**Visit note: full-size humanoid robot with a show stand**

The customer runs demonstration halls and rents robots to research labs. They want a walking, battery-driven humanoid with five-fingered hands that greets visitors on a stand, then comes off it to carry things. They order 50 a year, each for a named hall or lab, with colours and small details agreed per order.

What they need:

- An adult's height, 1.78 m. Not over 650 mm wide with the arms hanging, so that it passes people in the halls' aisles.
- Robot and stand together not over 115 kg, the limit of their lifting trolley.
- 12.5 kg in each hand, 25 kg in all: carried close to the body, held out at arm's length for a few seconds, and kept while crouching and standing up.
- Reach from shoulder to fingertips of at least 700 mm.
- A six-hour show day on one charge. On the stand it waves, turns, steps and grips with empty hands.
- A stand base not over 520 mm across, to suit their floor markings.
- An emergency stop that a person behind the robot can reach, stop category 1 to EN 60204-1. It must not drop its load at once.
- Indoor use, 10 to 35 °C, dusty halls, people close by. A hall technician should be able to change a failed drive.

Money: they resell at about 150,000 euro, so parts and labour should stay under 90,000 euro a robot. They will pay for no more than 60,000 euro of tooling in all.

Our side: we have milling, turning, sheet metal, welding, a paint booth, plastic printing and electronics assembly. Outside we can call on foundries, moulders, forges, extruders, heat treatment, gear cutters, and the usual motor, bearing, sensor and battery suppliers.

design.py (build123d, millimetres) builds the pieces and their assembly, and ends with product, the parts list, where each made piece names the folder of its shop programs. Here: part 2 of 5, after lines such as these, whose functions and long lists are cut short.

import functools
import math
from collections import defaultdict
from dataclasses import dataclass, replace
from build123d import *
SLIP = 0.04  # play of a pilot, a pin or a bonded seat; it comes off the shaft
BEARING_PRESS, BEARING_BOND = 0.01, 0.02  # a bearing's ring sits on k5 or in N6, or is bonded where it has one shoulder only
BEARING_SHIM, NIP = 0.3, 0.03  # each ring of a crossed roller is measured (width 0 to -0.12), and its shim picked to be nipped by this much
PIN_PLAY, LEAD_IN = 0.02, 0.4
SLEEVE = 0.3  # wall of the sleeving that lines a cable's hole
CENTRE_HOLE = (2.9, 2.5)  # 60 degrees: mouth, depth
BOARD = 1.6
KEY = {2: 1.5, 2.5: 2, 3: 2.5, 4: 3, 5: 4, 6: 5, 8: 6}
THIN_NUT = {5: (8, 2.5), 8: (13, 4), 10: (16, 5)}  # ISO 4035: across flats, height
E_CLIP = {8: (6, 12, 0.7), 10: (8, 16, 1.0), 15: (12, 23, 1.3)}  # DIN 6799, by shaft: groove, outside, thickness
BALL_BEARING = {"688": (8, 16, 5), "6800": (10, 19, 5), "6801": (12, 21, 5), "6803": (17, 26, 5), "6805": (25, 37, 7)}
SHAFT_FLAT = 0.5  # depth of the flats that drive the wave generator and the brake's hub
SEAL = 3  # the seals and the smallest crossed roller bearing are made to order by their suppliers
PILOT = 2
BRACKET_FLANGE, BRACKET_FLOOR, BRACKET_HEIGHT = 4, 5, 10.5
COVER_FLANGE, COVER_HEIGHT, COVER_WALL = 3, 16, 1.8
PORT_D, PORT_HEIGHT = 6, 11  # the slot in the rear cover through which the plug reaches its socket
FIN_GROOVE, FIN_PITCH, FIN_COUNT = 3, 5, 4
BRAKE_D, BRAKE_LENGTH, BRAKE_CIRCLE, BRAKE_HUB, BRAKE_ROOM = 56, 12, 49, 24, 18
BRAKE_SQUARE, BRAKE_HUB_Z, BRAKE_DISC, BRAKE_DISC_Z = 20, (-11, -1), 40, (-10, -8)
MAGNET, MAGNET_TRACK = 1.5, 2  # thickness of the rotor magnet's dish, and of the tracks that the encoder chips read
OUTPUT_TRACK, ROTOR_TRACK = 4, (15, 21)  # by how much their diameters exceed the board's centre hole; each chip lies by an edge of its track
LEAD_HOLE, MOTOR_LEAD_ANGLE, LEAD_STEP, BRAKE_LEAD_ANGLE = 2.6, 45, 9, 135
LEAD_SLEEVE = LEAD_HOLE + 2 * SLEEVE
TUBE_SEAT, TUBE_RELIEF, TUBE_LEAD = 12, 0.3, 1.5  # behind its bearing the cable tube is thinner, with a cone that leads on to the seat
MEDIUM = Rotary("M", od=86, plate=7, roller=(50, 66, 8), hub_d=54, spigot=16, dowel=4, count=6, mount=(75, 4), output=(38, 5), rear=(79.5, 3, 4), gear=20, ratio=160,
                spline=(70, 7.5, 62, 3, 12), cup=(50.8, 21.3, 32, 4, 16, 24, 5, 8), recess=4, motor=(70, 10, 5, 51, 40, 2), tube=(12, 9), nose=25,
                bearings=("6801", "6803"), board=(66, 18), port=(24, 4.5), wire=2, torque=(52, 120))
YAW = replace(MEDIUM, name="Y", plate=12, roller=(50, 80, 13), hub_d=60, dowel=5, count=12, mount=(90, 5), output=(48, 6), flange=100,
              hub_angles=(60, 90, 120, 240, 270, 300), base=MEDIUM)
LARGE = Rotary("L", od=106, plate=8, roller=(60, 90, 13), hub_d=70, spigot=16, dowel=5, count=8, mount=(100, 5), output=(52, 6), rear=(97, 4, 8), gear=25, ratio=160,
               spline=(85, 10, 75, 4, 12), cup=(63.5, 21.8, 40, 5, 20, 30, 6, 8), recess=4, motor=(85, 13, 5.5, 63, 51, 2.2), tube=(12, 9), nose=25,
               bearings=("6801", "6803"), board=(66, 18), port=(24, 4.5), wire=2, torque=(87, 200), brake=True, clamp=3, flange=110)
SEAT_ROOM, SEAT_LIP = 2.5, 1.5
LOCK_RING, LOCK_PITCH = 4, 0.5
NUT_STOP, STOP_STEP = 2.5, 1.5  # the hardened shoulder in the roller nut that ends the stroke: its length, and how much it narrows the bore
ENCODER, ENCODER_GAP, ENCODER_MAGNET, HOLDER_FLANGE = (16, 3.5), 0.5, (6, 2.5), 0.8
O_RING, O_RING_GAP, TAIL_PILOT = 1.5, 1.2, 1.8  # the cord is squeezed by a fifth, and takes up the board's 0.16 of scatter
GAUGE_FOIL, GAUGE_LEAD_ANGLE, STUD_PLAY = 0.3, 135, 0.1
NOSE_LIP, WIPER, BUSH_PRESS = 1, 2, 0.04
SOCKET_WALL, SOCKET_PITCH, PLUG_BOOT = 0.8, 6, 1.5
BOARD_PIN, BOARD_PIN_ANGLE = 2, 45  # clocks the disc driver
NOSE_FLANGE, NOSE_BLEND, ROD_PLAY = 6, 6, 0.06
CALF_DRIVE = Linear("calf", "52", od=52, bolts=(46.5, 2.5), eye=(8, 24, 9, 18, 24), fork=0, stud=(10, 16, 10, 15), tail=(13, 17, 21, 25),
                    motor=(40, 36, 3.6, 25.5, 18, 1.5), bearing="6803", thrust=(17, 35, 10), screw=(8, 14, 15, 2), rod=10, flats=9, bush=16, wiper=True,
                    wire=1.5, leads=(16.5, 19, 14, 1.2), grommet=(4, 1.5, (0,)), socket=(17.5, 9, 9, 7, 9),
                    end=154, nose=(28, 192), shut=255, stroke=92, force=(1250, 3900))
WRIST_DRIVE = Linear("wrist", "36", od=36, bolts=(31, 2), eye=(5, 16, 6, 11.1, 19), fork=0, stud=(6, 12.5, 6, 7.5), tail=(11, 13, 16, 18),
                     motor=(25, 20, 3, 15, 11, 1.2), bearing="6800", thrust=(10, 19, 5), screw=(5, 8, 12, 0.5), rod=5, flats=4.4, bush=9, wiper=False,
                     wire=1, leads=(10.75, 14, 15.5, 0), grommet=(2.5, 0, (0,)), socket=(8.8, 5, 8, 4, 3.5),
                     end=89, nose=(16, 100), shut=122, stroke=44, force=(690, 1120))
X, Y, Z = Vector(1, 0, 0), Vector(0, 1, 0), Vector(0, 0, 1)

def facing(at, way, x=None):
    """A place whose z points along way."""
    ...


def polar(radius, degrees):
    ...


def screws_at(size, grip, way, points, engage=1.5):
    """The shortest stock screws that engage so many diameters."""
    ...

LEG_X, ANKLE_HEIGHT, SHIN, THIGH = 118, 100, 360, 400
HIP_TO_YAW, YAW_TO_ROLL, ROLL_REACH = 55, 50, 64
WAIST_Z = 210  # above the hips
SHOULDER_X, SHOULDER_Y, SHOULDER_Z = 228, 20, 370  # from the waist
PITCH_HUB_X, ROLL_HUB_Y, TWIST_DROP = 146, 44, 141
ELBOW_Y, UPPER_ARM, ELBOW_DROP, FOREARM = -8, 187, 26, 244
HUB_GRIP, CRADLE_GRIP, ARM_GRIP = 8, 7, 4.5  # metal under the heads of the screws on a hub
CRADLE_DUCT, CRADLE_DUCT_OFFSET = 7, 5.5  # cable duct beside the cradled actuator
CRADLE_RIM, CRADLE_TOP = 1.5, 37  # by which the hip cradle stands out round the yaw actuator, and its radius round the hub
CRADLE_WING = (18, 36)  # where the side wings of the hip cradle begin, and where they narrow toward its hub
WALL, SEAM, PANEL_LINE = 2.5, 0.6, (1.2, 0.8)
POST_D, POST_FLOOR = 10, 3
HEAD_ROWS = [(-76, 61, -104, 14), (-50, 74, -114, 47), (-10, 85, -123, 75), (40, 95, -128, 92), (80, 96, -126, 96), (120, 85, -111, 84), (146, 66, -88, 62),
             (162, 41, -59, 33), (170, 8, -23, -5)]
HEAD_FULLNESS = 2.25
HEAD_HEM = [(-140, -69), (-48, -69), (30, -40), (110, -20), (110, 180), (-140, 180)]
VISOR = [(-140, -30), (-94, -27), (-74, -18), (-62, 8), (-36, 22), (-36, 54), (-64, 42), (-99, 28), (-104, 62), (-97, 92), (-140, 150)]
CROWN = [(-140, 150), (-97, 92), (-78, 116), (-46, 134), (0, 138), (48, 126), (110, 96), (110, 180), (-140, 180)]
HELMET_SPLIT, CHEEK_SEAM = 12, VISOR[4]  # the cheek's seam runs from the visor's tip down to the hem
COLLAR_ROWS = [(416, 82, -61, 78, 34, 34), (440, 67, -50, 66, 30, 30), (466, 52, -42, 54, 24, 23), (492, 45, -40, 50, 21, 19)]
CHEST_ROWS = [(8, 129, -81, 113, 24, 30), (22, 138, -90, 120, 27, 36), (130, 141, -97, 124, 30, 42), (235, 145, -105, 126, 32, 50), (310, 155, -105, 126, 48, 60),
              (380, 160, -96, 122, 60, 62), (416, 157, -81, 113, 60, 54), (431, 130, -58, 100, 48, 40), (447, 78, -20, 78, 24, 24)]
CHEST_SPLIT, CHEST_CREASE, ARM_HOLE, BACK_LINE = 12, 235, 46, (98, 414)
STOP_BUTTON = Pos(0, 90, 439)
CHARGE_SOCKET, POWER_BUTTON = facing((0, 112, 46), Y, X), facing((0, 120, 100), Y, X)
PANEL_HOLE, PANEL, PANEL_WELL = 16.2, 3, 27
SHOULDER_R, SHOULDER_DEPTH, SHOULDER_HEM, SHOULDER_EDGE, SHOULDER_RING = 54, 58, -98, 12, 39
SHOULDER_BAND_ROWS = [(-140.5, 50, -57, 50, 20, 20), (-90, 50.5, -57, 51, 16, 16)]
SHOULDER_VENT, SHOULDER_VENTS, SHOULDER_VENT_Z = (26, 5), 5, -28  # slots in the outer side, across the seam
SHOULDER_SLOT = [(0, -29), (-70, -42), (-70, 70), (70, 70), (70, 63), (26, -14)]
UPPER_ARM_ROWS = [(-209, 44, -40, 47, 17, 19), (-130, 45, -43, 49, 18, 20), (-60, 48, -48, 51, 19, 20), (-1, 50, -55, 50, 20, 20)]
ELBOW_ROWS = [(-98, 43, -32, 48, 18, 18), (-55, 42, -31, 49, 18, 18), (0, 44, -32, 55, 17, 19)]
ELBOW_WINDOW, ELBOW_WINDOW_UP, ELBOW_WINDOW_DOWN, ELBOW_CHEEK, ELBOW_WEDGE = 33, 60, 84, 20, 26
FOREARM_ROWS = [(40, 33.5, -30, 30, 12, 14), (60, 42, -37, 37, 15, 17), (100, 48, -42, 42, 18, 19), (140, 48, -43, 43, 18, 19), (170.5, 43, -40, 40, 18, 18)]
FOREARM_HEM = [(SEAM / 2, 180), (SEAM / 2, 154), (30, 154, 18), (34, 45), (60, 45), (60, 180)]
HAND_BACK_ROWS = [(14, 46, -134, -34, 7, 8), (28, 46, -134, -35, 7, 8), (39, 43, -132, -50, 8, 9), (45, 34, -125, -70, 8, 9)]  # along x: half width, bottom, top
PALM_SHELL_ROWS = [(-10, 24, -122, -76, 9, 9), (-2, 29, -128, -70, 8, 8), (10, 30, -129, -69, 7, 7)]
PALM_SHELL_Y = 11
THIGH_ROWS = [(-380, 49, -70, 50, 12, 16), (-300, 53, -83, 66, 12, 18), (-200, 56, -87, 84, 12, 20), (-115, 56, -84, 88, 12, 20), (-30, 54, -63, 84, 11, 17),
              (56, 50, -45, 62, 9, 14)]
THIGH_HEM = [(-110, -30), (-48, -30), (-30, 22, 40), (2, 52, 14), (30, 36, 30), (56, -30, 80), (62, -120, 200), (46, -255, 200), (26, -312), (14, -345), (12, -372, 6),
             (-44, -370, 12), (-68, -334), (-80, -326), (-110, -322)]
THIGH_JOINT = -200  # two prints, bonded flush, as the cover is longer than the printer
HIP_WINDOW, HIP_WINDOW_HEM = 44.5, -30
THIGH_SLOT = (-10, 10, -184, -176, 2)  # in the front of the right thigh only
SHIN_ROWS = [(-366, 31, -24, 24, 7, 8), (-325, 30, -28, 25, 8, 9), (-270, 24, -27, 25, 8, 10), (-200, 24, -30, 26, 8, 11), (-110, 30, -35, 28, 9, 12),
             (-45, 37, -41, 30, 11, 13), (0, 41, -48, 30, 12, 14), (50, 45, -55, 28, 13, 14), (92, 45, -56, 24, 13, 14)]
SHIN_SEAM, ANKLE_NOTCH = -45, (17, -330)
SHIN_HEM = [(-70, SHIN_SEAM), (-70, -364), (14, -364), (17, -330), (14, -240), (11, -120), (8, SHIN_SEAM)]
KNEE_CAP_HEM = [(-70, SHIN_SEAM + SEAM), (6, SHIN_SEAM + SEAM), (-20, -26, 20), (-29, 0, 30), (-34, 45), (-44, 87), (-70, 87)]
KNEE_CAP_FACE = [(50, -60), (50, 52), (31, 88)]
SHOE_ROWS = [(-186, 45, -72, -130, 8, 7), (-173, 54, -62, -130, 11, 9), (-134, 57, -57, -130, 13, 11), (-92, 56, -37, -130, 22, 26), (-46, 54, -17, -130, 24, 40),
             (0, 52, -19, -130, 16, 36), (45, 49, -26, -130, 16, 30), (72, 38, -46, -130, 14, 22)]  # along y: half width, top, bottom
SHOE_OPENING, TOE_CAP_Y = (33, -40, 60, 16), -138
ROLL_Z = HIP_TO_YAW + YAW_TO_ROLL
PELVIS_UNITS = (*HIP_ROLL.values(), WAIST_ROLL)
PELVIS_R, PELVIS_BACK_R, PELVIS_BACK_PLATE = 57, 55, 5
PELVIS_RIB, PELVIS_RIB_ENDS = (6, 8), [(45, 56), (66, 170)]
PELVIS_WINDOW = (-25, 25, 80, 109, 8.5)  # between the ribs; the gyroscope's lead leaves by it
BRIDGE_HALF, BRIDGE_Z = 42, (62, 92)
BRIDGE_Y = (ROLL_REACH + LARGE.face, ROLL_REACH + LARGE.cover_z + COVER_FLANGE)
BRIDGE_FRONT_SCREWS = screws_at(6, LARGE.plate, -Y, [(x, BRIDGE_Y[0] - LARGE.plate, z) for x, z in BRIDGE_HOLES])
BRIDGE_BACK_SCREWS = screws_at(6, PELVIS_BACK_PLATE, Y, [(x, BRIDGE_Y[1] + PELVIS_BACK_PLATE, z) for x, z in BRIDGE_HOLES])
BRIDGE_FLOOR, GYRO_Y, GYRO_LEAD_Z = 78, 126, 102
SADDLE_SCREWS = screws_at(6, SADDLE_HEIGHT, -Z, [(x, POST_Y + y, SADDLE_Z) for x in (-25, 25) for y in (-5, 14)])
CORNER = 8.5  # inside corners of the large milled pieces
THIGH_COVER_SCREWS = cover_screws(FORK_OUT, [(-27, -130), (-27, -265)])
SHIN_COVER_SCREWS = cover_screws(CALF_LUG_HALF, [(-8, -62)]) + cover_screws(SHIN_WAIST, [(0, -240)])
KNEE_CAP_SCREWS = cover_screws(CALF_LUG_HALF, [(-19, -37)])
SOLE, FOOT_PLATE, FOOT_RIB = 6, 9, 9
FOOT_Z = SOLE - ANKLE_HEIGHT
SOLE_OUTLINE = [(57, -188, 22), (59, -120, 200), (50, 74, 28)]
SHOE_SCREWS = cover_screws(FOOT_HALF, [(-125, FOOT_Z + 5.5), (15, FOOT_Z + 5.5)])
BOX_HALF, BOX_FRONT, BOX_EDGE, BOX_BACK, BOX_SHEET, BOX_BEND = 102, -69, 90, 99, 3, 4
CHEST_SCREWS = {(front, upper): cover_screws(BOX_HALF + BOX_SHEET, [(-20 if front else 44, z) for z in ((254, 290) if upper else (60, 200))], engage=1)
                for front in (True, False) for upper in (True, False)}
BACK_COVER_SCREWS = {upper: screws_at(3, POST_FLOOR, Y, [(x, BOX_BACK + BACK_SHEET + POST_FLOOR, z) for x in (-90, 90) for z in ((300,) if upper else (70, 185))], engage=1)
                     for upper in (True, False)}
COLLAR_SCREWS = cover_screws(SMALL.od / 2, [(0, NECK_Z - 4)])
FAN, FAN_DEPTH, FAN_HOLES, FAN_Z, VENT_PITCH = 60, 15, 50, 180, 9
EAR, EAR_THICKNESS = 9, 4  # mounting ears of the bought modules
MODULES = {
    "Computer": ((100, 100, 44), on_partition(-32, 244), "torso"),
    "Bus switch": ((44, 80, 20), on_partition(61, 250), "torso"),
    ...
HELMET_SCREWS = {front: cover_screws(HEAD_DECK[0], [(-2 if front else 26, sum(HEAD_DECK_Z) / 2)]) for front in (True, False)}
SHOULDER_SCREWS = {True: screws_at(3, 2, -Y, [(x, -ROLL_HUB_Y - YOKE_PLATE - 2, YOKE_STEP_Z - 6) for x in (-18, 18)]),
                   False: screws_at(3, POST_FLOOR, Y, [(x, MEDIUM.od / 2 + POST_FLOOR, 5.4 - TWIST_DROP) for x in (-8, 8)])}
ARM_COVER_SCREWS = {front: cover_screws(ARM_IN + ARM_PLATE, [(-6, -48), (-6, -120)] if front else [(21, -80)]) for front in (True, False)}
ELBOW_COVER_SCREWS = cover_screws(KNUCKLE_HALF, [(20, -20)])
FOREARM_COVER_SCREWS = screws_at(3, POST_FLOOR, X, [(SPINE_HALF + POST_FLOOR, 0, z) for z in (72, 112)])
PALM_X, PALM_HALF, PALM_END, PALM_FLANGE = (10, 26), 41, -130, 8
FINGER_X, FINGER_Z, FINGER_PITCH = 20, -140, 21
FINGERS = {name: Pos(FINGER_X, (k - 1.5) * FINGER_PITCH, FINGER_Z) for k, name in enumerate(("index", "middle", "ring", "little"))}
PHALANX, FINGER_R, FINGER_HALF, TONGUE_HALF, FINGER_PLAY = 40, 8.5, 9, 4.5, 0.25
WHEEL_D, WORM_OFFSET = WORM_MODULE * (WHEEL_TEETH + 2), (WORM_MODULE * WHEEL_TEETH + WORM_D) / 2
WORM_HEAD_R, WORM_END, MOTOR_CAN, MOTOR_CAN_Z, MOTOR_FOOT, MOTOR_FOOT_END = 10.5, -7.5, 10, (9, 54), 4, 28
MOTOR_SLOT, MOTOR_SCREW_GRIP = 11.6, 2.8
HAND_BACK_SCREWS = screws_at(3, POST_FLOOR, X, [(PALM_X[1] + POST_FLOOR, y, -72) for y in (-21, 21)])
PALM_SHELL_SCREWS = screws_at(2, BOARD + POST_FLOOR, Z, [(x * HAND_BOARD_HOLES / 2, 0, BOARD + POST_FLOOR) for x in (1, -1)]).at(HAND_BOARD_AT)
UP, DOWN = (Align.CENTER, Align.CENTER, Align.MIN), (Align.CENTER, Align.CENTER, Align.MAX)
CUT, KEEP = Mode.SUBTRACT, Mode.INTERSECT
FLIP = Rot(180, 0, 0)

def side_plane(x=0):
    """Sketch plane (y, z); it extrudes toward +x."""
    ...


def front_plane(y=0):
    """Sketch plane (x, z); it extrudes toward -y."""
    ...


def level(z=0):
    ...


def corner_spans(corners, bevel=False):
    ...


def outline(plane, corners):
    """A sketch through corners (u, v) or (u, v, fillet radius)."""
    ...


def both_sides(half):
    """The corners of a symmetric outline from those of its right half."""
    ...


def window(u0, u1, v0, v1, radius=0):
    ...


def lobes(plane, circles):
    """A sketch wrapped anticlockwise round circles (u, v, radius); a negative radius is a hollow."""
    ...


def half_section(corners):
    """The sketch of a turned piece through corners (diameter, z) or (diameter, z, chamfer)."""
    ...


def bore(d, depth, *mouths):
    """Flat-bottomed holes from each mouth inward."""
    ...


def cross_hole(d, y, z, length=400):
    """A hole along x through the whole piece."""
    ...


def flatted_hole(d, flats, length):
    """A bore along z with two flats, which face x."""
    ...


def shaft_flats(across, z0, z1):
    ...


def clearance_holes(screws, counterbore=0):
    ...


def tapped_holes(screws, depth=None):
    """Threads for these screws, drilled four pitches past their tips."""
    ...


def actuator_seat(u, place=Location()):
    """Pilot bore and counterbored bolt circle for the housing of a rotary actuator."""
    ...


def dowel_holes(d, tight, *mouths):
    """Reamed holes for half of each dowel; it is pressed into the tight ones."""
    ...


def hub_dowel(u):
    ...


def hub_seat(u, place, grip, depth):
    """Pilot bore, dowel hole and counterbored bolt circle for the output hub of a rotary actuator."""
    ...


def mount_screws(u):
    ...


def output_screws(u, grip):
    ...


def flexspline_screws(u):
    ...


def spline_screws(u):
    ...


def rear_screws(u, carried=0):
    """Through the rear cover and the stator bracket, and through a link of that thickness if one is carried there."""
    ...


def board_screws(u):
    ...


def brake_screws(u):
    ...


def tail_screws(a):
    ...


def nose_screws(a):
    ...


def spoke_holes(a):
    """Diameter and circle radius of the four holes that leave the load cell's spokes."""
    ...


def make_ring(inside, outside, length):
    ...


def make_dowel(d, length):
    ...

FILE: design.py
# ================================================================ pieces of the rotary actuator
def make_rotary_housing(u):
    waist, relief, seat = u.cup[0] + 3, u.seat_d - 5, u.seat_d - BEARING_PRESS
    taper = [(u.flange, u.disc_z - 1), (u.od, u.disc_z - 1 + (u.flange - u.od) / 2)] if u.flange else []
    with BuildPart() as housing:
        revolve(half_section([(seat, u.face, LEAD_IN), (u.foot_d, u.face, LEAD_IN), *taper, (u.od, u.rear_z, LEAD_IN), (u.sleeve_d, u.rear_z, LEAD_IN),
                              (u.sleeve_d, u.spline_z + 4), (u.spline[0] + SLIP, u.spline_z + 4, LEAD_IN), (u.spline[0] + SLIP, u.spline_z), (waist, u.spline_z),
                              (waist, u.cup_z + 1), (relief, u.cup_z + 1), (relief, u.disc_z), (seat, u.disc_z)]), Axis.Z)
        for root, z0, z1 in fin_grooves(u):
            revolve(half_section(window(root, u.od + 2, z0, z1)), Axis.Z, mode=CUT)
        for screws in (mount_screws(u), spline_screws(u)):
            tapped_holes(screws)
        tapped_holes(rear_screws(u), 3.5 * u.rear[1])
    return housing.part


def fin_grooves(u):
    """Root diameter, start and end of the grooves between the cooling fins."""
    last = u.rear_z - 3.5 * u.rear[1] - 3
    return [(u.od - 6, last - k * FIN_PITCH - FIN_GROOVE, last - k * FIN_PITCH) for k in range(FIN_COUNT)]


def make_bearing_ring(u):
    """Clamps the crossed roller bearing, carries the lip seal and centres the actuator in its bracket."""
    inside, front = u.hub_d + 2 * SEAL, u.face - PILOT
    with BuildPart() as ring:
        revolve(half_section([(inside, front, 0.3), (u.pilot_d - SLIP, front, 0.3), (u.pilot_d - SLIP, u.face), (u.seat_d + SLIP, u.face),
                              (u.seat_d + SLIP, u.shim_z + NIP, LEAD_IN), (inside, u.shim_z + NIP)]), Axis.Z)
    return ring.part


def shim_size(u, outer):
    return (u.hub_d + 2 * SEAL + 4, u.seat_d - 0.2) if outer else (u.journal + 0.2, u.hub_d)


def make_bearing_shim(u, outer):
    return make_ring(*shim_size(u, outer), BEARING_SHIM)


def make_output_hub(u):
    pilot, neck, boss_end, tube_seat = u.cup[4] - SLIP, u.tube[0] + 1.8, u.cup_z + u.cup[3], u.tube[0] + BEARING_BOND
    journal, floor = u.journal + BEARING_PRESS, u.disc_z - u.recess
    with BuildPart() as hub:
        revolve(half_section([(u.tube[1], -PILOT, LEAD_IN), (u.spigot - SLIP, -PILOT, LEAD_IN), (u.spigot - SLIP, 0), (u.hub_d, 0, LEAD_IN), (u.hub_d, u.shim_z + NIP),
                              (journal, u.shim_z + NIP), (journal, floor, LEAD_IN), (pilot, floor), (pilot, boss_end - 2 * LEAD_IN), (neck, boss_end),
                              (neck, u.nose_z), (tube_seat, u.nose_z), (tube_seat, u.nose_z - TUBE_SEAT), (u.tube[1], u.nose_z - TUBE_SEAT)]), Axis.Z)
        tapped_holes(output_screws(u, CRADLE_GRIP), min(2.3 * u.output[1] + 1, floor - 1.5))
        tapped_holes(flexspline_screws(u))
        dowel_holes(u.dowel, True, hub_dowel(u) * FLIP)
    return hub.part


def make_clamp_disc(u):
    """Lies between hub and flexspline, and clamps the inner ring of the crossed roller bearing."""
    with BuildPart() as disc:
        revolve(half_section([(u.cup[4], -u.recess), (u.journal - SLIP, -u.recess, LEAD_IN), (u.journal - SLIP, 0), (u.hub_d, 0), (u.hub_d, u.clamp, 0.3),
                              (u.cup[4], u.clamp)]), Axis.Z)
        clearance_holes(flexspline_screws(u).at(Pos(0, 0, -u.disc_z)))
    return disc.part


def tube_length(u):
    return u.magnet_z + 2 * MAGNET + 0.3 - u.nose_z + TUBE_SEAT


def tube_outside(u):
    """Diameters along the cable tube: the seat of hub and bearing, the cone, and the relief."""
    seat, relief, land = u.tube[0] - BEARING_BOND, u.tube[0] - TUBE_RELIEF, TUBE_SEAT + BALL_BEARING[u.bearings[0]][2]
    return [(seat, 0), (seat, land), (relief, land + TUBE_LEAD), (relief, tube_length(u))]


def make_cable_tube(u):
    """Turns with the output, guards the cable from the rotor and carries the output encoder's magnet. The front motor bearing slides on by hand, and is bonded."""
    with BuildPart() as tube:
        revolve(half_section([(u.tube[1], 0), *tube_outside(u), (u.tube[1], tube_length(u))]), Axis.Z)
    return tube.part


def rotor_flats(u):
    """Width across, start and end of the flats for the wave generator, and of those for the brake's hub."""
    journal = BALL_BEARING[u.bearings[1]][0]
    return [(u.nose - 2 * SHAFT_FLAT - SLIP, u.nose_z, u.spline_z + u.spline[1]), (journal - 2 * SHAFT_FLAT - SLIP, u.deck_z + BRAKE_HUB_Z[0], u.magnet_z + MAGNET)][:1 + u.brake]


def make_rotor_shaft(u):
    front_seat, front_width = BALL_BEARING[u.bearings[0]][1] + BEARING_BOND, BALL_BEARING[u.bearings[0]][2]
    journal, inside, seat = BALL_BEARING[u.bearings[1]][0] + BEARING_PRESS, u.tube[0] + 1, u.motor[4] - SLIP
    wave_end, start, end, tip = u.spline_z + u.spline[1], u.stack_z - 2, u.stack_z + u.motor[1] + 2, u.magnet_z + MAGNET
    floor = u.nose_z + front_width
    with BuildPart() as shaft:
        revolve(half_section([(front_seat, u.nose_z, 0.3), (u.nose - SLIP, u.nose_z, 0.3), (u.nose - SLIP, wave_end), (u.nose + 4, wave_end), (u.nose + 4, start - 2),
                              (u.motor[4] + 3, start - 2), (u.motor[4] + 3, start), (seat, start), (seat, end, LEAD_IN), (journal + 2.4, end),
                              (journal + 2.4, u.rear_z - 1), (journal, u.rear_z - 1), (journal, tip, 0.3), (inside, tip), (inside, floor + 1),
                              (front_seat - 2.2, floor + 1), (front_seat - 2.2, floor), (front_seat, floor)]), Axis.Z)
        for flats in rotor_flats(u):
            shaft_flats(*flats)
    return shaft.part


def board_deck(u, floor, hole):
    """Rear contour shared by stator bracket and brake carrier: cover pilot, board rim and the room for the magnets."""
    pilot, room = u.board[0] + 0.4 - SLIP, u.board[0] - 11
    return [(u.od, floor + BRACKET_FLANGE, LEAD_IN), (pilot, floor + BRACKET_FLANGE), (pilot, floor + BRACKET_HEIGHT, LEAD_IN), (room, floor + BRACKET_HEIGHT),
            (room, floor + BRACKET_FLOOR), (hole, floor + BRACKET_FLOOR)]


def lead_holes(u, *angles):
    bore(LEAD_SLEEVE, BRACKET_HEIGHT, *(Pos(*polar(u.rim_r, angle), u.board_z) for angle in angles))


def make_stator_bracket(u):
    u = replace(u, brake=False)
    seat, stator, coils = BALL_BEARING[u.bearings[1]][1] + BEARING_BOND, u.motor[0] + SLIP, u.motor[0] - 2 * u.motor[5]
    shoulder, lip = u.stack_z + u.motor[1], u.rear_z + BRACKET_FLOOR - 1
    with BuildPart() as bracket:
        revolve(half_section([(stator, u.stack_z, 0.3), (u.sleeve_d - SLIP, u.stack_z, 0.3), (u.sleeve_d - SLIP, u.rear_z), (u.od, u.rear_z, LEAD_IN),
                              *board_deck(u, u.rear_z, seat - 2.4), (seat - 2.4, lip), (seat, lip), (seat, u.rear_z, LEAD_IN), (coils, u.rear_z),
                              (coils, shoulder), (stator, shoulder)]), Axis.Z)
        clearance_holes(rear_screws(u))
        tapped_holes(board_screws(u))
        lead_holes(u, *u.lead_angles)
    return bracket.part


def make_brake_carrier(u):
    front, inside = u.rear_z + BRACKET_FLANGE, u.board[0] + 0.4
    with BuildPart() as carrier:
        revolve(half_section([(inside, front, LEAD_IN), (u.od, front, LEAD_IN), *board_deck(u, u.deck_z, BRAKE_HUB + 2), (BRAKE_HUB + 2, u.deck_z), (inside, u.deck_z)]), Axis.Z)
        clearance_holes(rear_screws(u))
        tapped_holes(board_screws(u))
        tapped_holes(brake_screws(u), BRACKET_FLOOR)
        lead_holes(u, *u.lead_angles, BRAKE_LEAD_ANGLE)
    return carrier.part


def port_slot(u, z, mode, play=0):
    """Cuts, or keeps, the port's slot at that height, from the axis toward +x."""
    with BuildSketch(side_plane()) as profile:
        with Locations((0, z)):
            SlotOverall(u.port[0] + play, PORT_D + play)
    extrude(profile.sketch, u.od, mode=mode)


def make_rear_cover(u):
    inside = u.board[0] + 0.4
    dome = inside + 2 * COVER_WALL
    with BuildPart() as cover:
        revolve(half_section([(inside, 0, LEAD_IN), (u.od, 0, LEAD_IN), (u.od, COVER_FLANGE, LEAD_IN), (dome, COVER_FLANGE), (dome, COVER_HEIGHT, 0.8),
                              (0, COVER_HEIGHT), (0, COVER_HEIGHT - 1.5), (inside, COVER_HEIGHT - 1.5)]), Axis.Z)
        clearance_holes(rear_screws(u).at(Pos(0, 0, -u.cover_z)))
        port_slot(u, PORT_HEIGHT, CUT)
    return cover.part


def make_sleeve(hole, length):
    return make_ring(hole - 2 * SLEEVE, hole - SLIP, length)


def make_lead_sleeve():
    return make_sleeve(LEAD_SLEEVE, BRACKET_HEIGHT)


def make_tube_sleeve(u):
    """Lines the output hub and the cable tube, where the cable twists."""
    return make_sleeve(u.tube[1], round(u.magnet_z))


def make_port_sleeve(u):
    """It is slit, and goes round the cable once that is plugged in."""
    inside = u.board[0] + 0.4
    with BuildPart() as sleeve:
        add(make_ring(inside, inside + 2 * COVER_WALL, COVER_HEIGHT))
        port_slot(u, PORT_HEIGHT, KEEP, -SLIP)
        cross_hole(u.port[1], 0, PORT_HEIGHT)
    return sleeve.part


def make_ring_board(u):
    with BuildPart() as board:
        Cylinder(u.board[0] / 2, BOARD, align=UP)
        Hole(u.board[1] / 2)
        with PolarLocations(u.rim_r, 2, start_angle=90):
            Hole(1.1)
        with Locations(*(polar(u.rim_r, angle) for angle in (*u.lead_angles, BRAKE_LEAD_ANGLE))):
            Hole(LEAD_HOLE / 2)
    return board.part


def make_circular_spline(u):
    with BuildPart() as ring:
        Cylinder(u.spline[0] / 2, u.spline[1], align=UP)
        Hole(u.cup[0] / 2 + 0.05)  # the fine teeth are drawn as smooth faces
        clearance_holes(spline_screws(u).at(Pos(0, 0, -u.spline_z)))
    return ring.part


def make_flexspline(u):
    pitch, depth, boss, thickness, inside = u.cup[:5]
    rim = depth + u.spline[1]
    with BuildPart() as cup:
        revolve(half_section([(inside, 0), (boss, 0), (boss, 0.5), (pitch - 0.3, 0.5, 1.5), (pitch - 0.3, rim), (pitch - 1.7, rim), (pitch - 1.7, 1.2, 1.1),
                              (boss, 1.2), (boss, thickness), (inside, thickness)]), Axis.Z)
        clearance_holes(flexspline_screws(u).at(Pos(0, 0, -u.cup_z)))
    return cup.part


def make_wave_generator(u):
    with BuildPart() as plug:
        Cylinder(u.cup[0] / 2 - 0.95, u.spline[1], align=UP)
        flatted_hole(u.nose, u.nose - 2 * SHAFT_FLAT, u.spline[1])
        revolve(half_section(window(0.77 * u.cup[0], 0.87 * u.cup[0], u.spline[1] - 1.5, u.spline[1])), Axis.Z, mode=CUT)  # between the races
    return plug.part


def make_rotor_magnet(u):
    """A dished ring, so that its track lies level with the output magnet's, and far enough outside it for its fine poles not to reach that one's chip."""
    inside, top, (track, rim) = BALL_BEARING[u.bearings[1]][0] + SLIP, MAGNET + 0.3 + MAGNET_TRACK, (u.board[1] + more for more in ROTOR_TRACK)
    with BuildPart() as magnet:
        revolve(half_section([(inside, 0), (rim, 0), (rim, top), (track, top), (track, MAGNET), (inside, MAGNET)]), Axis.Z)
    return magnet.part


def make_output_magnet(u):
    return make_ring(u.tube[0] - TUBE_RELIEF + SLIP, u.board[1] + OUTPUT_TRACK, MAGNET_TRACK)


def make_lip_seal(u):
    outside, lip = u.hub_d + 2 * SEAL, u.hub_d
    with BuildPart() as seal:
        revolve(half_section([(lip + 2, 0), (outside, 0), (outside, SEAL), (lip + 2, SEAL), (lip, SEAL - 1), (lip, SEAL - 1.5)]), Axis.Z)
    return seal.part


def make_brake_body():
    """Coil, springs and armature; it hangs below its mounting face, z = 0."""
    with BuildPart() as brake:
        Cylinder(BRAKE_D / 2, BRAKE_LENGTH, align=DOWN)
        Hole(BRAKE_HUB / 2 + 0.5)
        revolve(half_section(window(BRAKE_HUB, BRAKE_DISC + 1, BRAKE_DISC_Z[0] - 0.1, BRAKE_DISC_Z[1] + 0.1)), Axis.Z, mode=CUT)
        clearance_holes(brake_screws(LARGE).at(Pos(0, 0, -LARGE.deck_z)), 3)
    return brake.part


def brake_square(length, mode, play=0):
    with BuildSketch() as square:
        Rectangle(BRAKE_SQUARE + play, BRAKE_SQUARE + play)
        Circle((BRAKE_HUB + play) / 2, mode=KEEP)
    extrude(square.sketch, length, mode=mode)


def make_brake_hub():
    """Sits on the rotor shaft's flats, against their shoulder."""
    journal, length = BALL_BEARING[LARGE.bearings[1]][0], BRAKE_HUB_Z[1] - BRAKE_HUB_Z[0]
    with BuildPart() as hub:
        brake_square(length, Mode.ADD)
        flatted_hole(journal - BEARING_PRESS, journal - 2 * SHAFT_FLAT, length)
    return hub.part


def make_brake_disc():
    """Floats on the hub's square, so that the springs clamp both its faces."""
    thickness = BRAKE_DISC_Z[1] - BRAKE_DISC_Z[0]
    with BuildPart() as disc:
        Cylinder(BRAKE_DISC / 2, thickness, align=UP)
        brake_square(thickness, CUT, SLIP)
    return disc.part


# ================================================================ pieces of the linear actuator
def make_linear_housing(a):
    stator, coils, shoulder = a.motor[0] + SLIP, a.motor[0] - 2 * a.motor[5], a.stack_z + a.motor[1]
    seat = a.thrust[1] - BEARING_PRESS
    with BuildPart() as housing:
        revolve(half_section([(a.plug_d, a.tail[3], 0.3), (a.od, a.tail[3], LEAD_IN), (a.od, a.mouth_z, LEAD_IN), (seat, a.mouth_z, LEAD_IN), (seat, a.thrust_z),
                              (a.waist_d, a.thrust_z), (a.waist_d, shoulder + a.motor[2] + 1), (coils, shoulder + a.motor[2] + 1), (coils, shoulder),
                              (stator, shoulder), (stator, a.seat_end), (a.plug_d, a.seat_end)]), Axis.Z)
        tapped_holes(tail_screws(a))
        tapped_holes(nose_screws(a))
    return housing.part


def make_tail_cap(a):
    """Rear cover and load cell in one: the boss, which is clamped between the tail eye's collar and its nut, hangs on four spokes."""
    boss_z, web_z, room_z, face = a.tail
    stud, boss, room, rim = a.eye[0] + STUD_PLAY, 2 * a.eye[0] - 1, a.plug_d - 3, face + TAIL_PILOT
    hole, circle = spoke_holes(a)
    with BuildPart() as cap:
        revolve(half_section([(stud, boss_z), (boss, boss_z, LEAD_IN), (boss, web_z), (a.od, web_z, LEAD_IN), (a.od, face, LEAD_IN),
                              (a.plug_d - SLIP, face), (a.plug_d - SLIP, rim, 0.3), (room, rim), (room, room_z), (stud, room_z)]), Axis.Z)
        with Locations((0, 0, web_z)), PolarLocations(circle, 4):
            Cylinder(hole / 2, room_z - web_z, align=UP, mode=CUT)
        clearance_holes(tail_screws(a))
    return cap.part


def make_strain_gauge(a):
    """One foil with a grid on each spoke; it is bonded inside the tail cap, and calibrated in push and pull."""
    hole, circle = spoke_holes(a)
    with BuildPart() as foil:
        Cylinder(circle + hole / 4, GAUGE_FOIL, align=UP)
        Hole(a.eye[0])
        with PolarLocations(circle, 4):
            Hole(hole / 2 + 0.2)
    return foil.part


def make_tail_plug(a):
    """Shuts a hole between two spokes; it is too soft to take load from them."""
    with BuildPart() as plug:
        Cylinder((spoke_holes(a)[0] - SLIP) / 2, a.tail[2] - a.tail[1], align=UP)
    return plug.part


def make_tail_sleeve(a):
    """The same plug, slit so that it closes round the cables."""
    d, outward, across = a.grommet
    with BuildPart() as sleeve:
        add(make_tail_plug(a))
        with Locations(*((outward, y) for y in across)):
            Hole(d / 2)
    return sleeve.part


def plug_nose(a, mode, play=0):
    """Two corners are cut off, so that it goes in one way only."""
    _, length, width, height, _ = a.socket
    x, y = length / 2 - SOCKET_WALL + play, width / 2 - SOCKET_WALL + play
    extrude(outline(level(height), [(-x, -y), (x - 1, -y), (x, 1 - y), (x, y - 1), (x - 1, y), (-x, y)]), -0.6 * height, mode=mode)


def make_tail_socket(a):
    """Bonded on the tail cap, over the sleeve; its short lead is plugged into the driver before the cap goes on."""
    with BuildPart() as socket:
        Box(*a.socket[1:4], align=UP)
        plug_nose(a, CUT, SLIP)
    return socket.part


def plug_outlet(a):
    """Where the cable leaves a plug's boot, along z. The calf's plugs are angled, to clear the thigh when the knee is bent."""
    _, length, _, height, plug = a.socket
    return facing((length / 2 + PLUG_BOOT, 0, height + plug / 2), X) if a is CALF_DRIVE else Pos(0, 0, height + plug + PLUG_BOOT)


def make_bus_plug(a):
    """Without its contacts and its latch"""
    _, length, width, height, body = a.socket
    with BuildPart() as plug:
        extrude(outline(level(height), window(-length / 2, length / 2, -width / 2, width / 2, 1)), body)
        plug_nose(a, Mode.ADD)
        with Locations(plug_outlet(a)):
            Cylinder(a.grommet[0] / 2 + 0.5, PLUG_BOOT, align=DOWN)
    return plug.part


def make_o_ring(a):
    """Presses the driver on its seat, and seals the tail cap."""
    with BuildPart() as ring:
        Torus((a.plug_d - O_RING) / 2, O_RING / 2)
    return ring.part


def stator_lead_holes(a):
    """Diameter and places of the holes for three phase wires and the thermistor's lead, between the rear bearing and the rim."""
    radius, first, step, _ = a.leads
    return round(a.wire + 0.4, 1), [polar(radius, first + k * step) for k in range(4)]


def phase_holes(a):
    """Where the phase wires meet the disc driver, which lies turned over on the seat."""
    return [(x, -y) for x, y in stator_lead_holes(a)[1][:3]]


def make_bearing_seat(a):
    """Carries the rear bearing, the turn encoder and the driver."""
    seat, room = BALL_BEARING[a.bearing][1] + BEARING_BOND, a.plug_d - 3
    pocket, floor, lip = ENCODER[0] + SLIP, a.encoder_z + ENCODER[1], a.nut_z - SEAT_LIP
    with BuildPart() as plug:
        revolve(half_section([(room, a.seat_z), (a.plug_d - SLIP, a.seat_z), (a.plug_d - SLIP, a.seat_end), (seat, a.seat_end, LEAD_IN), (seat, a.nut_z),
                              (seat - 2.4, a.nut_z), (seat - 2.4, lip), (ENCODER[0] - 2, lip), (ENCODER[0] - 2, floor), (pocket, floor), (pocket, a.encoder_z, 0.3),
                              (room, a.encoder_z)]), Axis.Z)
        d, spots = stator_lead_holes(a)
        bore(d, a.seat_end - a.encoder_z, *(Pos(*spot, a.seat_end) for spot in spots))
        if a is not WRIST_DRIVE:
            bore(BOARD_PIN, a.seat_end - a.encoder_z, Pos(*polar(a.board_pin_r, -BOARD_PIN_ANGLE), a.seat_end))
    return plug.part


def make_turn_encoder():
    """Reads the nut's angle, and counts its turns on the magnet's own energy while the power is off."""
    return make_dowel(*ENCODER)


def make_nose_cap(a):
    """Its pilot enters the thrust bearing's seat and clamps the outer ring. The rod's bush is pressed in from behind, against a shoulder."""
    nose, tip = a.nose
    pilot, room, floor, mouth = a.thrust[1] - SLIP, a.waist_d, a.nut_end + 1, a.rod + 1
    recess = [(mouth, tip - NOSE_LIP), (wiper_d(a), tip - NOSE_LIP), (wiper_d(a), a.guide_end)] if a.wiper else [(mouth, a.guide_end)]
    with BuildPart() as cap:
        revolve(half_section([(room, a.lock_z), (pilot, a.lock_z, 0.3), (pilot, a.end), (a.od, a.end, LEAD_IN), (a.od, a.end + NOSE_FLANGE, LEAD_IN),
                              (nose, a.end + NOSE_FLANGE, NOSE_BLEND * (a is CALF_DRIVE)), (nose, tip, 1.5), (mouth, tip), *recess, (a.bush, a.guide_end),
                              (a.bush, floor, LEAD_IN), (room, floor)]), Axis.Z)
        clearance_holes(nose_screws(a))
    return cap.part


def make_disc_board(a):
    with BuildPart() as board:
        Cylinder(a.plug_d / 2 - 0.1, BOARD, align=UP)
        if a is not WRIST_DRIVE:
            bore(BOARD_PIN + 0.1, BOARD, Pos(*polar(a.board_pin_r, BOARD_PIN_ANGLE), BOARD))
            bore(a.leads[3], BOARD, *(Pos(*spot, BOARD) for spot in phase_holes(a)))
    return board.part


def make_roller_nut(a):
    """It steps down toward both ends: rotor and rear bearing go on from behind, thrust bearing and lock ring from the front, where the thread begins at the end face."""
    journal, seat, body = a.thrust[0] + BEARING_PRESS, a.motor[4] - SLIP, round(1.2 * a.thrust[0] + 0.4)
    inside, stop, rotor_end = a.screw[1], a.nut_z + NUT_STOP, a.stack_z + a.motor[1] + 2
    with BuildPart() as nut:
        revolve(half_section([(inside - STOP_STEP, a.nut_z), (journal, a.nut_z, 0.3), (journal, a.seat_end), (seat, a.seat_end), (seat, rotor_end), (body, rotor_end),
                              (body, a.thrust_z), (journal, a.thrust_z), (journal, a.lock_z - 1), (a.thrust[0], a.lock_z - 1), (a.thrust[0], a.nut_end),
                              (inside, a.nut_end), (inside, stop), (inside - STOP_STEP, stop)]), Axis.Z)
    return nut.part


def make_lock_ring(a):
    return make_ring(a.thrust[0], round(1.35 * a.thrust[0] - 0.5), LOCK_RING)


def make_encoder_magnet():
    return make_dowel(*ENCODER_MAGNET)


def make_magnet_holder(a):
    """A non-magnetic plug that holds the magnet wholly outside the steel nut, whose end face is z = 0."""
    plug, flange, length = a.screw[1] - STOP_STEP - SLIP, a.screw[1] + 1, NUT_STOP - 0.2
    pocket, ledge, cup, rim = ENCODER_MAGNET[0] + SLIP, ENCODER_MAGNET[0] - 1, ENCODER_MAGNET[0] + 2, -HOLDER_FLANGE - 1.5
    with BuildPart() as holder:
        revolve(half_section([(ledge, -HOLDER_FLANGE), (pocket, -HOLDER_FLANGE), (pocket, rim), (cup, rim), (cup, -HOLDER_FLANGE), (flange, -HOLDER_FLANGE), (flange, 0),
                              (plug, 0), (plug, length, 0.3), (ledge, length)]), Axis.Z)
    return holder.part


def make_rod_ring(a, outside, length, play):
    with BuildPart() as ring:
        Cylinder(outside / 2, length, align=UP)
        flatted_hole(a.rod + play, a.flats + play, length)
    return ring.part


def make_rod_bush(a):
    """Guides the rod, and takes the screw's torque on two flats."""
    return make_rod_ring(a, a.bush + BUSH_PRESS, a.guide, ROD_PLAY)


def wiper_d(a):
    return a.bush - 1.5


def make_wiper(a):
    """Oiled felt."""
    return make_rod_ring(a, wiper_d(a), WIPER, 0)


def rod_shoulder(a):
    """From the rod eye back to the shoulder behind its lock nut."""
    return a.eye[4] + THIN_NUT[a.eye[0]][1]


def make_roller_screw(a):
    """Screw and rod are one; six planet rollers ride on its rear end, between a carrier ring and the stop collar. The rod eye lies at the origin."""
    core, nut, length, _ = a.screw
    rear = a.nut_z + NUT_STOP - a.shut
    shoulder, tip = -rod_shoulder(a) - 1, a.eye[0] * 1.1 - a.eye[4]
    with BuildPart() as screw:
        revolve(half_section([(0, rear + length), (a.rod, rear + length), (a.rod, shoulder), (0, shoulder)]), Axis.Z)
        with Locations((0, 0, rear)):
            Cylinder(core / 2, length, align=UP)
            Cylinder(a.eye[0] / 2, tip - rear, align=UP)
            with PolarLocations((core + nut) / 4 - 0.13, 6):
                Cylinder((nut - core) / 4 + 0.05, length, align=UP)
        with Locations((0, 0, rear), (0, 0, rear + length - 1.5)):
            Cylinder(nut / 2 - 0.03, 1.5, align=UP)
        with Locations((0, 0, rear + length)), GridLocations(a.flats + a.rod, 0, 2, 1):
            Box(a.rod, a.rod, tip - rear, align=UP, mode=CUT)
    return screw.part


def tail_stud_end(a):
    return a.tail[2] + THIN_NUT[a.eye[0]][1] + 0.5

def make_rod_eye(a, male):
    """The ball's axis is x. The tail eye has a collar and a stud toward +z, the rod eye a tapped barrel toward -z."""
    thread, head, width, ball, reach = a.eye
    with BuildPart() as eye:
        Cylinder(head / 2, width, rotation=(0, 90, 0))
        if male:
            collar, face, end = 1.6 * thread, a.tail[0], tail_stud_end(a)
            revolve(half_section([(0, ball / 2), (width - 1, ball / 2), (collar, face - 1), (collar, face), (thread, face), (thread, end), (0, end)]), Axis.Z)
        else:
            floor = 1.1 * thread + 1 - reach
            revolve(half_section([(0, -ball / 2), (width - 1, -ball / 2), (width - 0.5, 1 - head / 2), (1.5 * thread, floor + 1), (1.5 * thread, -reach),
                                  (thread, -reach), (thread, floor), (0, floor)]), Axis.Z)
        Sphere(ball / 2 + 0.03, rotation=(0, 90, 0), mode=CUT)
    return eye.part


def make_eye_ball(a):
    """A wide ball for a pin, or a ball on a threaded stud that points along -x and is driven by a hexagon socket in the ball."""
    r = a.eye[3] / 2
    with BuildPart() as ball:
        Sphere(r, rotation=(0, 90, 0))
        if a.stud:
            neck, reach, thread, length = a.stud
            collar = 1.7 * thread
            with Locations(facing((0, 0, 0), -X)):
                Cylinder(neck / 2, reach, align=UP)
            with Locations(facing((-r, 0, 0), -X)):
                Cone(neck / 2, collar / 2, reach - r - 1, align=UP)
            with Locations(facing((-reach, 0, 0), -X)):
                Cylinder(collar / 2, 1, align=DOWN)
                Cylinder(thread / 2, length, align=UP)
            with BuildSketch(side_plane(r)):
                RegularPolygon(KEY[a.eye[0]] / 2, 6, major_radius=False)
            extrude(amount=-0.7 * r, mode=CUT)
        else:
            Cylinder(a.eye[0] / 2 + 1.5, a.fork, rotation=(0, 90, 0))
            cross_hole(a.eye[0], 0, 0)
    return ball.part


def make_clevis_pin(d, grip):
    """A headed pin with an E-clip groove; the head bears on z = 0."""
    groove, _, clip = E_CLIP[d]
    shank, end = d - PIN_PLAY, -grip - clip - 2.5
    with BuildPart() as pin:
        revolve(half_section([(0, 2), (d + 4, 2, LEAD_IN), (d + 4, 0), (shank, 0), (shank, end, 0.6), (CENTRE_HOLE[0], end), (0, end + CENTRE_HOLE[1])]), Axis.Z)
        revolve(half_section(window(groove, d + 1, -grip - clip - 0.15, -grip - 0.1)), Axis.Z, mode=CUT)
    return pin.part


# ================================================================ the skin, and the covers that are cut from it
def bevelled_section(z, half, front, back, across, deep):
    """Flat front, back and sides, with softly rounded bevels between them."""
    reach, slant = 0.3 * math.hypot(across, deep), math.atan2(deep, across)
    face_r, side_r = reach / math.tan(slant / 2), reach / math.tan(math.pi / 4 - slant / 2)
    corners = [(half - across, front, face_r), (half, front + deep, side_r), (half, back - deep, side_r), (half - across, back, face_r)]
    spans = corner_spans(both_sides(corners))
    edges = [edge for a, b in zip(spans, spans[1:] + spans[:1]) for edge in (Edge.make_three_point_arc(*a), Edge.make_line(a[-1], b[0]))]
    return Pos(0, 0, z) * Wire(edges)


def oval_section(z, half, front, back):
    def full(v):
        return math.copysign(abs(v) ** (2 / HEAD_FULLNESS), v)

    turns = [math.tau * k / 16 for k in range(16)]
    points = [(half * full(round(-math.sin(t), 9)), (front + back) / 2 + (back - front) / 2 * full(round(math.cos(t), 9)), z) for t in turns]
    return Wire([Edge.make_spline(points, periodic=True, parameters=list(range(17)))])


def even(rows, count):
    """Rows at even steps, on curves that pass through the given ones and never overshoot them."""
    steps = [math.hypot(b[0] - a[0], max(abs(v - u) for u, v in zip(a[1:4], b[1:4]))) for a, b in zip(rows, rows[1:])]
    rates = [[(v - u) / h for u, v in zip(a, b)] for a, b, h in zip(rows, rows[1:], steps)]
    slopes = [rates[0], *([2 * p * q / (p + q) if p * q > 0 else 0 for p, q in zip(a, b)] for a, b in zip(rates, rates[1:])), rates[-1]]
    out = []
    for i in range(count):
        s, k = i * sum(steps) / (count - 1), 0
        while k < len(steps) - 1 and s > steps[k]:
            s, k = s - steps[k], k + 1
        t, h = s / steps[k], steps[k]
        out.append([(1 + 2 * t) * (1 - t) ** 2 * a + t * (1 - t) ** 2 * h * p + t * t * (3 - 2 * t) * b + t * t * (t - 1) * h * q
                    for a, b, p, q in zip(rows[k], rows[k + 1], slopes[k], slopes[k + 1])])
    return out


def inset(rows, wall):
    """The same rows, one wall further in."""
    out = []
    for k, row in enumerate(rows):
        a, b = rows[max(k - 1, 0)], rows[min(k + 1, len(rows) - 1)]
        slopes = [sign * (b[i] - a[i]) / (b[0] - a[0]) for i, sign in ((1, 1), (2, -1), (3, 1))]
        shift = wall * slopes[0] / math.hypot(1, slopes[0])
        sizes = [v + sign * (s * shift - wall * math.hypot(1, s)) for v, s, sign in zip(row[1:4], slopes, (1, -1, 1))]
        out.append([row[0] + shift, *sizes, *(bevel - 0.6 * wall for bevel in row[4:])])
    return out


def skin(rows, wall=0.0, shut=(False, False), at=Plane.XY):
    """A smooth solid through rows. With a wall it is the room inside, which runs past each end that isn't shut."""
    laid = inset(rows, wall)
    if wall:
        laid[0][0], laid[-1][0] = rows[0][0] + (wall if shut[0] else -0.5), rows[-1][0] - (wall if shut[1] else -0.5)
    section = bevelled_section if len(rows[0]) > 4 else oval_section
    return Solid.make_loft([at * section(*row) for row in (even(laid, 2 * len(rows) - 1) if len(rows) > 2 else laid)])


def hollow(rows, **ends):
    add(skin(rows, **ends))
    add(skin(rows, WALL, **ends), mode=CUT)


def screw_posts(screws, within, d=POST_D, reach=70):
    """Posts from the wall of a cover in to its frame, each sunk for a screw."""
    posts = [Solid.make_cylinder(d / 2, reach, Plane(seat * Pos(0, 0, -screws.grip))) & within for seat in screws.seats]
    add([solid for post in posts for solid in post.solids()])
    clearance_holes(screws, reach)


def trim(plane, corners, mode=KEEP):
    """Keeps, or cuts away, what lies within an outline that is drawn right through the piece."""
    extrude(outline(plane.offset(-250), corners), 500, mode=mode)


def panel_line(plane, corners, rows, **ends):
    """A shallow seam where a plane crosses the skin within an outline."""
    width, depth = PANEL_LINE
    blade = Solid.extrude(outline(plane.offset(-width / 2), corners), plane.z_dir * width)
    add((blade - skin(rows, depth, **ends)).solids(), mode=CUT)


def handed(part, side):
    return part if side > 0 else mirror(part, Plane.YZ, mode=Mode.PRIVATE)


@functools.cache
def helmet():
    with BuildPart() as shell:
        hollow(HEAD_ROWS, shut=(False, True))
    return shell.part


def make_helmet(front):
    with BuildPart() as shell:
        add(helmet())
        with BuildSketch(side_plane(-120)):
            add(outline(Plane.XY, HEAD_HEM))
            add([outline(Plane.XY, VISOR), outline(Plane.XY, CROWN)], mode=CUT)
            add(outline(Plane.XY, window(-150, HELMET_SPLIT, -80, 190) if front else window(HELMET_SPLIT + SEAM, 150, -80, 190)), mode=KEEP)
        extrude(amount=240, mode=KEEP)
        screw_posts(HELMET_SCREWS[front], skin(HEAD_ROWS, WALL / 2))
        if front:
            panel_line(front_plane(CHEEK_SEAM[0]), window(-110, 110, HEAD_ROWS[0][0] + 1, CHEEK_SEAM[1] + 1), HEAD_ROWS)
    return shell.part


def make_visor():
    with BuildPart() as visor:
        add(helmet())
        trim(side_plane(), VISOR)
    return visor.part


def make_crown():
    with BuildPart() as crown:
        add(helmet())
        trim(side_plane(), CROWN)
    return crown.part


def make_collar():
    with BuildPart() as collar:
        hollow(COLLAR_ROWS)
        screw_posts(COLLAR_SCREWS, skin(COLLAR_ROWS, WALL / 2))
    return collar.part


@functools.cache
def chest():
    with BuildPart() as shell:
        hollow(CHEST_ROWS, shut=(False, True))
        add(skin(COLLAR_ROWS, -SEAM), mode=CUT)
        for side in (1, -1):
            bore(2 * ARM_HOLE, 40, facing((side * (PITCH_HUB_X + 30), SHOULDER_Y, SHOULDER_Z), X * side))
    return shell.part


def panel_seat(place):
    """A flat seat in a cover for a 16 mm panel fitting."""
    r, within, reach = PANEL_WELL / 2 + WALL, skin(CHEST_ROWS, WALL / 2), 24
    add((Solid.make_cylinder(r, reach, Plane(place)) & within).solids())
    with Locations(place):
        Cylinder(r, PANEL, align=DOWN)
    if place is STOP_BUTTON:  # its seat stands out of the slope
        add((Solid.make_cylinder(r, reach, Plane(place * Pos(0, 0, -reach))) - within).solids())
    bore(PANEL_WELL, reach, place * Pos(0, 0, -PANEL), place * Pos(0, 0, reach))
    bore(PANEL_HOLE, PANEL, place)


def make_chest_cover(front, upper):
    """The seam at the crease lets each cover fit the printer"""
    depth = (-150, CHEST_SPLIT) if front else (CHEST_SPLIT + SEAM, 150)
    height = (CHEST_CREASE + SEAM / 2, 460) if upper else (0, CHEST_CREASE)
    with BuildPart() as cover:
        add(chest())
        trim(side_plane(), window(*depth, *height))
        screw_posts(CHEST_SCREWS[front, upper], skin(CHEST_ROWS, WALL / 2))
        if not front:
            for place in [STOP_BUTTON] if upper else [CHARGE_SOCKET, POWER_BUTTON]:
                panel_seat(place)
            screw_posts(BACK_COVER_SCREWS[upper], skin(CHEST_ROWS, WALL / 2))
            for side in (1, -1):
                panel_line(side_plane(side * BACK_LINE[0]), window(BOX_EDGE, 150, 0, BACK_LINE[1]), CHEST_ROWS)
    return cover.part


@functools.cache
def shoulder_body(wall):
    r = SHOULDER_R - wall
    with BuildPart() as body:
        extrude(outline(front_plane(), both_sides([(r, SHOULDER_HEM + wall), (r, r, r)])), SHOULDER_DEPTH - wall, both=True)
        rims = [edge for face in body.faces().filter_by(Axis.Y) for edge in face.edges() if edge.center().Z > SHOULDER_HEM + wall + 1]
        fillet(rims, SHOULDER_EDGE - wall)
        add(skin(SHOULDER_BAND_ROWS, wall))
    return body.part


def make_shoulder_cover(front, side):
    with BuildPart() as cover:
        add(shoulder_body(0))
        add(shoulder_body(WALL), mode=CUT)
        trim(side_plane(), window(-70, 0, -150, 70) if front else window(SEAM, 70, -150, 70))
        extrude(outline(front_plane(), SHOULDER_SLOT), MEDIUM.hub_d / 2 + 2, both=True, mode=CUT)
        with BuildSketch(side_plane(SHOULDER_R)):
            with Locations((0, SHOULDER_VENT_Z)), GridLocations(0, VENT_PITCH, 1, SHOULDER_VENTS):
                SlotOverall(*SHOULDER_VENT)
        extrude(amount=2 * WALL, both=True, mode=CUT)
        if side < 0:  # only the right shoulder has the ring
            with BuildSketch(front_plane(-SHOULDER_DEPTH if front else SHOULDER_DEPTH)):
                Circle(SHOULDER_RING + 1)
                Circle(SHOULDER_RING - 1, mode=CUT)
            extrude(amount=1, both=True, mode=CUT)
        screw_posts(SHOULDER_SCREWS[front], shoulder_body(WALL / 2), d=9)
    return handed(cover.part, side)


def make_upper_arm_cover(front):
    run, rise = polar(100, 90 + ELBOW_WEDGE)
    split = ELBOW_Y + ELBOW_CHEEK + 1
    with BuildPart() as cover:
        hollow(UPPER_ARM_ROWS)
        with BuildSketch(side_plane(-60)):
            if front:
                add(outline(Plane.XY, [(split, 0), (-70, 0), (ELBOW_Y + run, rise - UPPER_ARM), (ELBOW_Y, -UPPER_ARM), (split, -UPPER_ARM)]))
                with Locations((ELBOW_Y, -UPPER_ARM)):
                    Circle(ELBOW_CHEEK)
            else:
                add(outline(Plane.XY, window(split + SEAM, 70, -UPPER_ARM, 0)))
        extrude(amount=120, mode=KEEP)
        if front:
            extrude(outline(front_plane(), window(-ELBOW_WINDOW, ELBOW_WINDOW, -250, ELBOW_WINDOW_UP - UPPER_ARM, 10)), 70, mode=CUT)
        screw_posts(ARM_COVER_SCREWS[front], skin(UPPER_ARM_ROWS, WALL / 2))
    return cover.part


def make_elbow_cover():
    with BuildPart() as cover:
        hollow(ELBOW_ROWS)
        trim(side_plane(), [(0, -2), polar(100, 270 - ELBOW_WEDGE), (-44, -110), (70, -110), (70, -2)])
        cross_hole(2 * ELBOW_CHEEK + 3, 0, 0)
        extrude(outline(front_plane(), window(-ELBOW_WINDOW, ELBOW_WINDOW, -ELBOW_WINDOW_DOWN, 50, 24)), 70, mode=CUT)
        screw_posts(ELBOW_COVER_SCREWS, skin(ELBOW_ROWS, WALL / 2))
    return cover.part


def make_forearm_cover():
    with BuildPart() as cover:
        hollow(FOREARM_ROWS)
        trim(front_plane(), FOREARM_HEM)
        screw_posts(FOREARM_COVER_SCREWS, skin(FOREARM_ROWS, WALL / 2))
    return cover.part


def make_hand_back(side):
    ends = {"shut": (False, True), "at": side_plane()}
    with BuildPart() as cover:
        hollow(HAND_BACK_ROWS, **ends)
        extrude(outline(side_plane(), window(-PALM_HALF - 0.6, PALM_HALF + 0.6, -150, -100)), FINGER_X + FINGER_R + 1, mode=CUT)
        for place in FINGERS.values():  # over the motors
            extrude(outline(Plane(place), window(-20, WORM_OFFSET + MOTOR_SLOT / 2, -MOTOR_SLOT / 2, MOTOR_SLOT / 2, MOTOR_CAN / 2)), MOTOR_CAN_Z[1], mode=CUT)
        extrude(outline(side_plane(), window(-30, 30, -60, -20)), PALM_X[1] + SEAM, mode=CUT)
        extrude(outline(side_plane(), window(-6, 6, -60, -20)), PALM_X[1] + 4.5, mode=CUT)  # for the cables
        screw_posts(HAND_BACK_SCREWS, skin(HAND_BACK_ROWS, WALL / 2, **ends), d=9)
    return handed(cover.part, side)


def make_palm_shell():
    ends = {"shut": (True, False), "at": Plane((0, PALM_SHELL_Y, 0), Y, X)}
    with BuildPart() as shell:
        hollow(PALM_SHELL_ROWS, **ends)
        screw_posts(replace(PALM_SHELL_SCREWS, grip=POST_FLOOR), skin(PALM_SHELL_ROWS, WALL / 2, **ends), d=6.5)
    return shell.part


def make_thigh_cover(upper, slotted=False):
    with BuildPart() as cover:
        hollow(THIGH_ROWS)
        trim(side_plane(), THIGH_HEM)
        trim(front_plane(), window(-HIP_WINDOW, HIP_WINDOW, HIP_WINDOW_HEM - 1, 90), CUT)
        if slotted:
            extrude(outline(front_plane(), window(*THIGH_SLOT)), 120, mode=CUT)
        screw_posts(THIGH_COVER_SCREWS, skin(THIGH_ROWS, WALL / 2))
        split(bisect_by=level(THIGH_JOINT), keep=Keep.TOP if upper else Keep.BOTTOM)
    return cover.part


def make_knee_cap():
    with BuildPart() as cap:
        hollow(SHIN_ROWS)
        trim(side_plane(), KNEE_CAP_HEM)
        trim(front_plane(), both_sides(KNEE_CAP_FACE))
        screw_posts(KNEE_CAP_SCREWS, skin(SHIN_ROWS, WALL / 2))
    return cap.part


def make_shin_cover():
    with BuildPart() as cover:
        hollow(SHIN_ROWS)
        trim(side_plane(), SHIN_HEM)
        trim(front_plane(), window(-ANKLE_NOTCH[0], ANKLE_NOTCH[0], -400, ANKLE_NOTCH[1], 3), CUT)
        screw_posts(SHIN_COVER_SCREWS, skin(SHIN_ROWS, WALL / 2))
    return cover.part


def make_shoe():
    rows = [(y, half, -top, -bottom, *bevel) for y, half, top, bottom, *bevel in SHOE_ROWS]
    ends = {"shut": (True, True), "at": Plane((0, 0, 0), X, Y)}
    with BuildPart() as shoe:
        hollow(rows, **ends)
        trim(side_plane(), window(-220, 100, FOOT_Z + 0.3, 0))
        trim(level(), window(-SHOE_OPENING[0], *SHOE_OPENING), CUT)
        screw_posts(SHOE_SCREWS, skin(rows, WALL / 2, **ends), d=9)
        panel_line(front_plane(TOE_CAP_Y), window(-70, 70, FOOT_Z, 0), rows, **ends)
    return shoe.part


def make_sole():
    with BuildPart() as sole:
        extrude(outline(level(), both_sides(SOLE_OUTLINE)), SOLE)
    return sole.part


# ================================================================ pelvis and stand
def module_screws(name):
    size, place, _ = MODULES[name]
    return screws_at(3, EAR_THICKNESS, Z, [(x * (size[0] + EAR) / 2, 0, EAR_THICKNESS) for x in (1, -1)], engage=1.25).at(place)


def modules_on(link):
    return [name for name, entry in MODULES.items() if entry[2] == link]


def pelvis_outline(plane, r):
    return lobes(plane, [(-LEG_X, ROLL_Z, r), (LEG_X, ROLL_Z, r), (84, 214, -40), (0, WAIST_Z - YAW_TO_ROLL, r), (-84, 214, -40)])


def make_pelvis_plate():
    with BuildPart() as plate:
        extrude(pelvis_outline(front_plane(BRIDGE_Y[0]), PELVIS_R), LARGE.plate)
        for place in PELVIS_UNITS:
            actuator_seat(LARGE, place)
        clearance_holes(BRIDGE_FRONT_SCREWS)
    return plate.part


def make_pelvis_back_plate():
    with BuildPart() as plate:
        extrude(pelvis_outline(front_plane(BRIDGE_Y[1]), PELVIS_BACK_R), -PELVIS_BACK_PLATE)
        for side in (1, -1):
            extrude(lobes(front_plane(BRIDGE_Y[1] + PELVIS_BACK_PLATE), [(side * x, z, PELVIS_RIB[0] / 2) for x, z in PELVIS_RIB_ENDS]), -PELVIS_RIB[1])
        bore(LARGE.board[0] + 5, 30, *(place * Pos(0, 0, LARGE.length) for place in PELVIS_UNITS))
        clearance_holes(rear_screws(LARGE, PELVIS_BACK_PLATE).at(*PELVIS_UNITS))
        clearance_holes(BRIDGE_BACK_SCREWS)
        trim(front_plane(), window(*PELVIS_WINDOW), CUT)
    return plate.part


def make_pelvis_bridge():
    with BuildPart() as bridge:
        extrude(outline(level(BRIDGE_Z[0]), window(-BRIDGE_HALF, BRIDGE_HALF, *BRIDGE_Y)), BRIDGE_Z[1] - BRIDGE_Z[0])
        extrude(outline(level(BRIDGE_FLOOR), window(-25, 25, BRIDGE_Y[0] + 8, BRIDGE_Y[1] - 8, CORNER)), 30, mode=CUT)
        for screws in (BRIDGE_FRONT_SCREWS, BRIDGE_BACK_SCREWS, module_screws("Gyroscope")):
            tapped_holes(screws)
        tapped_holes(SADDLE_SCREWS, 14.5)
    return bridge.part


def make_cradle(u, driver, height, reach):
    """Carries actuator u, in whose frame it is drawn, on the hub of a driver whose axis crosses it along x at that height."""
    r, half = u.od / 2, driver.hub_d / 2
    back = min(r + 11, reach)
    with BuildPart() as cradle:
        extrude(outline(side_plane(math.floor(math.sqrt((r + 0.5) ** 2 - (half - 3) ** 2))), both_sides([(half, 1), (half, height + half, half)])), r)
        trim(level(), window(-r, back, -r, r))
        bore(u.od + 1, u.length, Pos(0, 0, u.face + u.length))
        with BuildSketch(level(1)) as foot:
            Circle(r)
            Rectangle(back, 2 * half, align=(Align.MIN, Align.CENTER))
            fillet(foot.vertices().filter_by_position(Axis.X, 1, back - 1), CORNER)
        extrude(amount=u.plate)
        revolve(half_section(window(u.od + 12, 2 * u.od, 0, height - half - 1)), Axis.Z, mode=CUT)  # the cover turns about it
        with Locations(facing((reach, 0, height), X, Z)):
            Cylinder(half - 0.5, reach - back, align=DOWN)
        cradle_holes(u, driver, height, reach)
    return cradle.part


def cradle_holes(u, driver, height, reach):
    actuator_seat(u)
    hub_seat(driver, facing((reach, 0, height), X, Z), CRADLE_GRIP, reach)
    bore(CRADLE_DUCT, driver.hub_d, Pos(u.foot_d / 2 + CRADLE_DUCT_OFFSET, 0, height + driver.hub_d))


def make_hip_cradle():
    """Its upright wraps round the yaw actuator, so that six of the twelve screws stand beside a wall; the worst takes 4.1 kN at the hip's peak torque."""
    r, top, (wing, taper) = YAW.foot_d / 2 + CRADLE_RIM, CRADLE_TOP, CRADLE_WING
    plan = [(-r, -r, r), (taper, -r, 20), (ROLL_REACH, -top - 1), (ROLL_REACH, top + 1), (taper, r, 20), (-r, r, r)]
    with BuildPart() as cradle:
        extrude(lobes(side_plane(wing), [(-r, 1, 0), (r, 1, 0), (r, YAW.disc_z, 0), (0, YAW_TO_ROLL, top), (-r, YAW.disc_z, 0)]), ROLL_REACH - wing)
        trim(level(), plan)
        bore(YAW.foot_d + 1, YAW.length, Pos(0, 0, YAW.face + YAW.length))
        extrude(outline(level(1), plan), YAW.plate)
        cradle_holes(YAW, LARGE, YAW_TO_ROLL, ROLL_REACH)
    return cradle.part
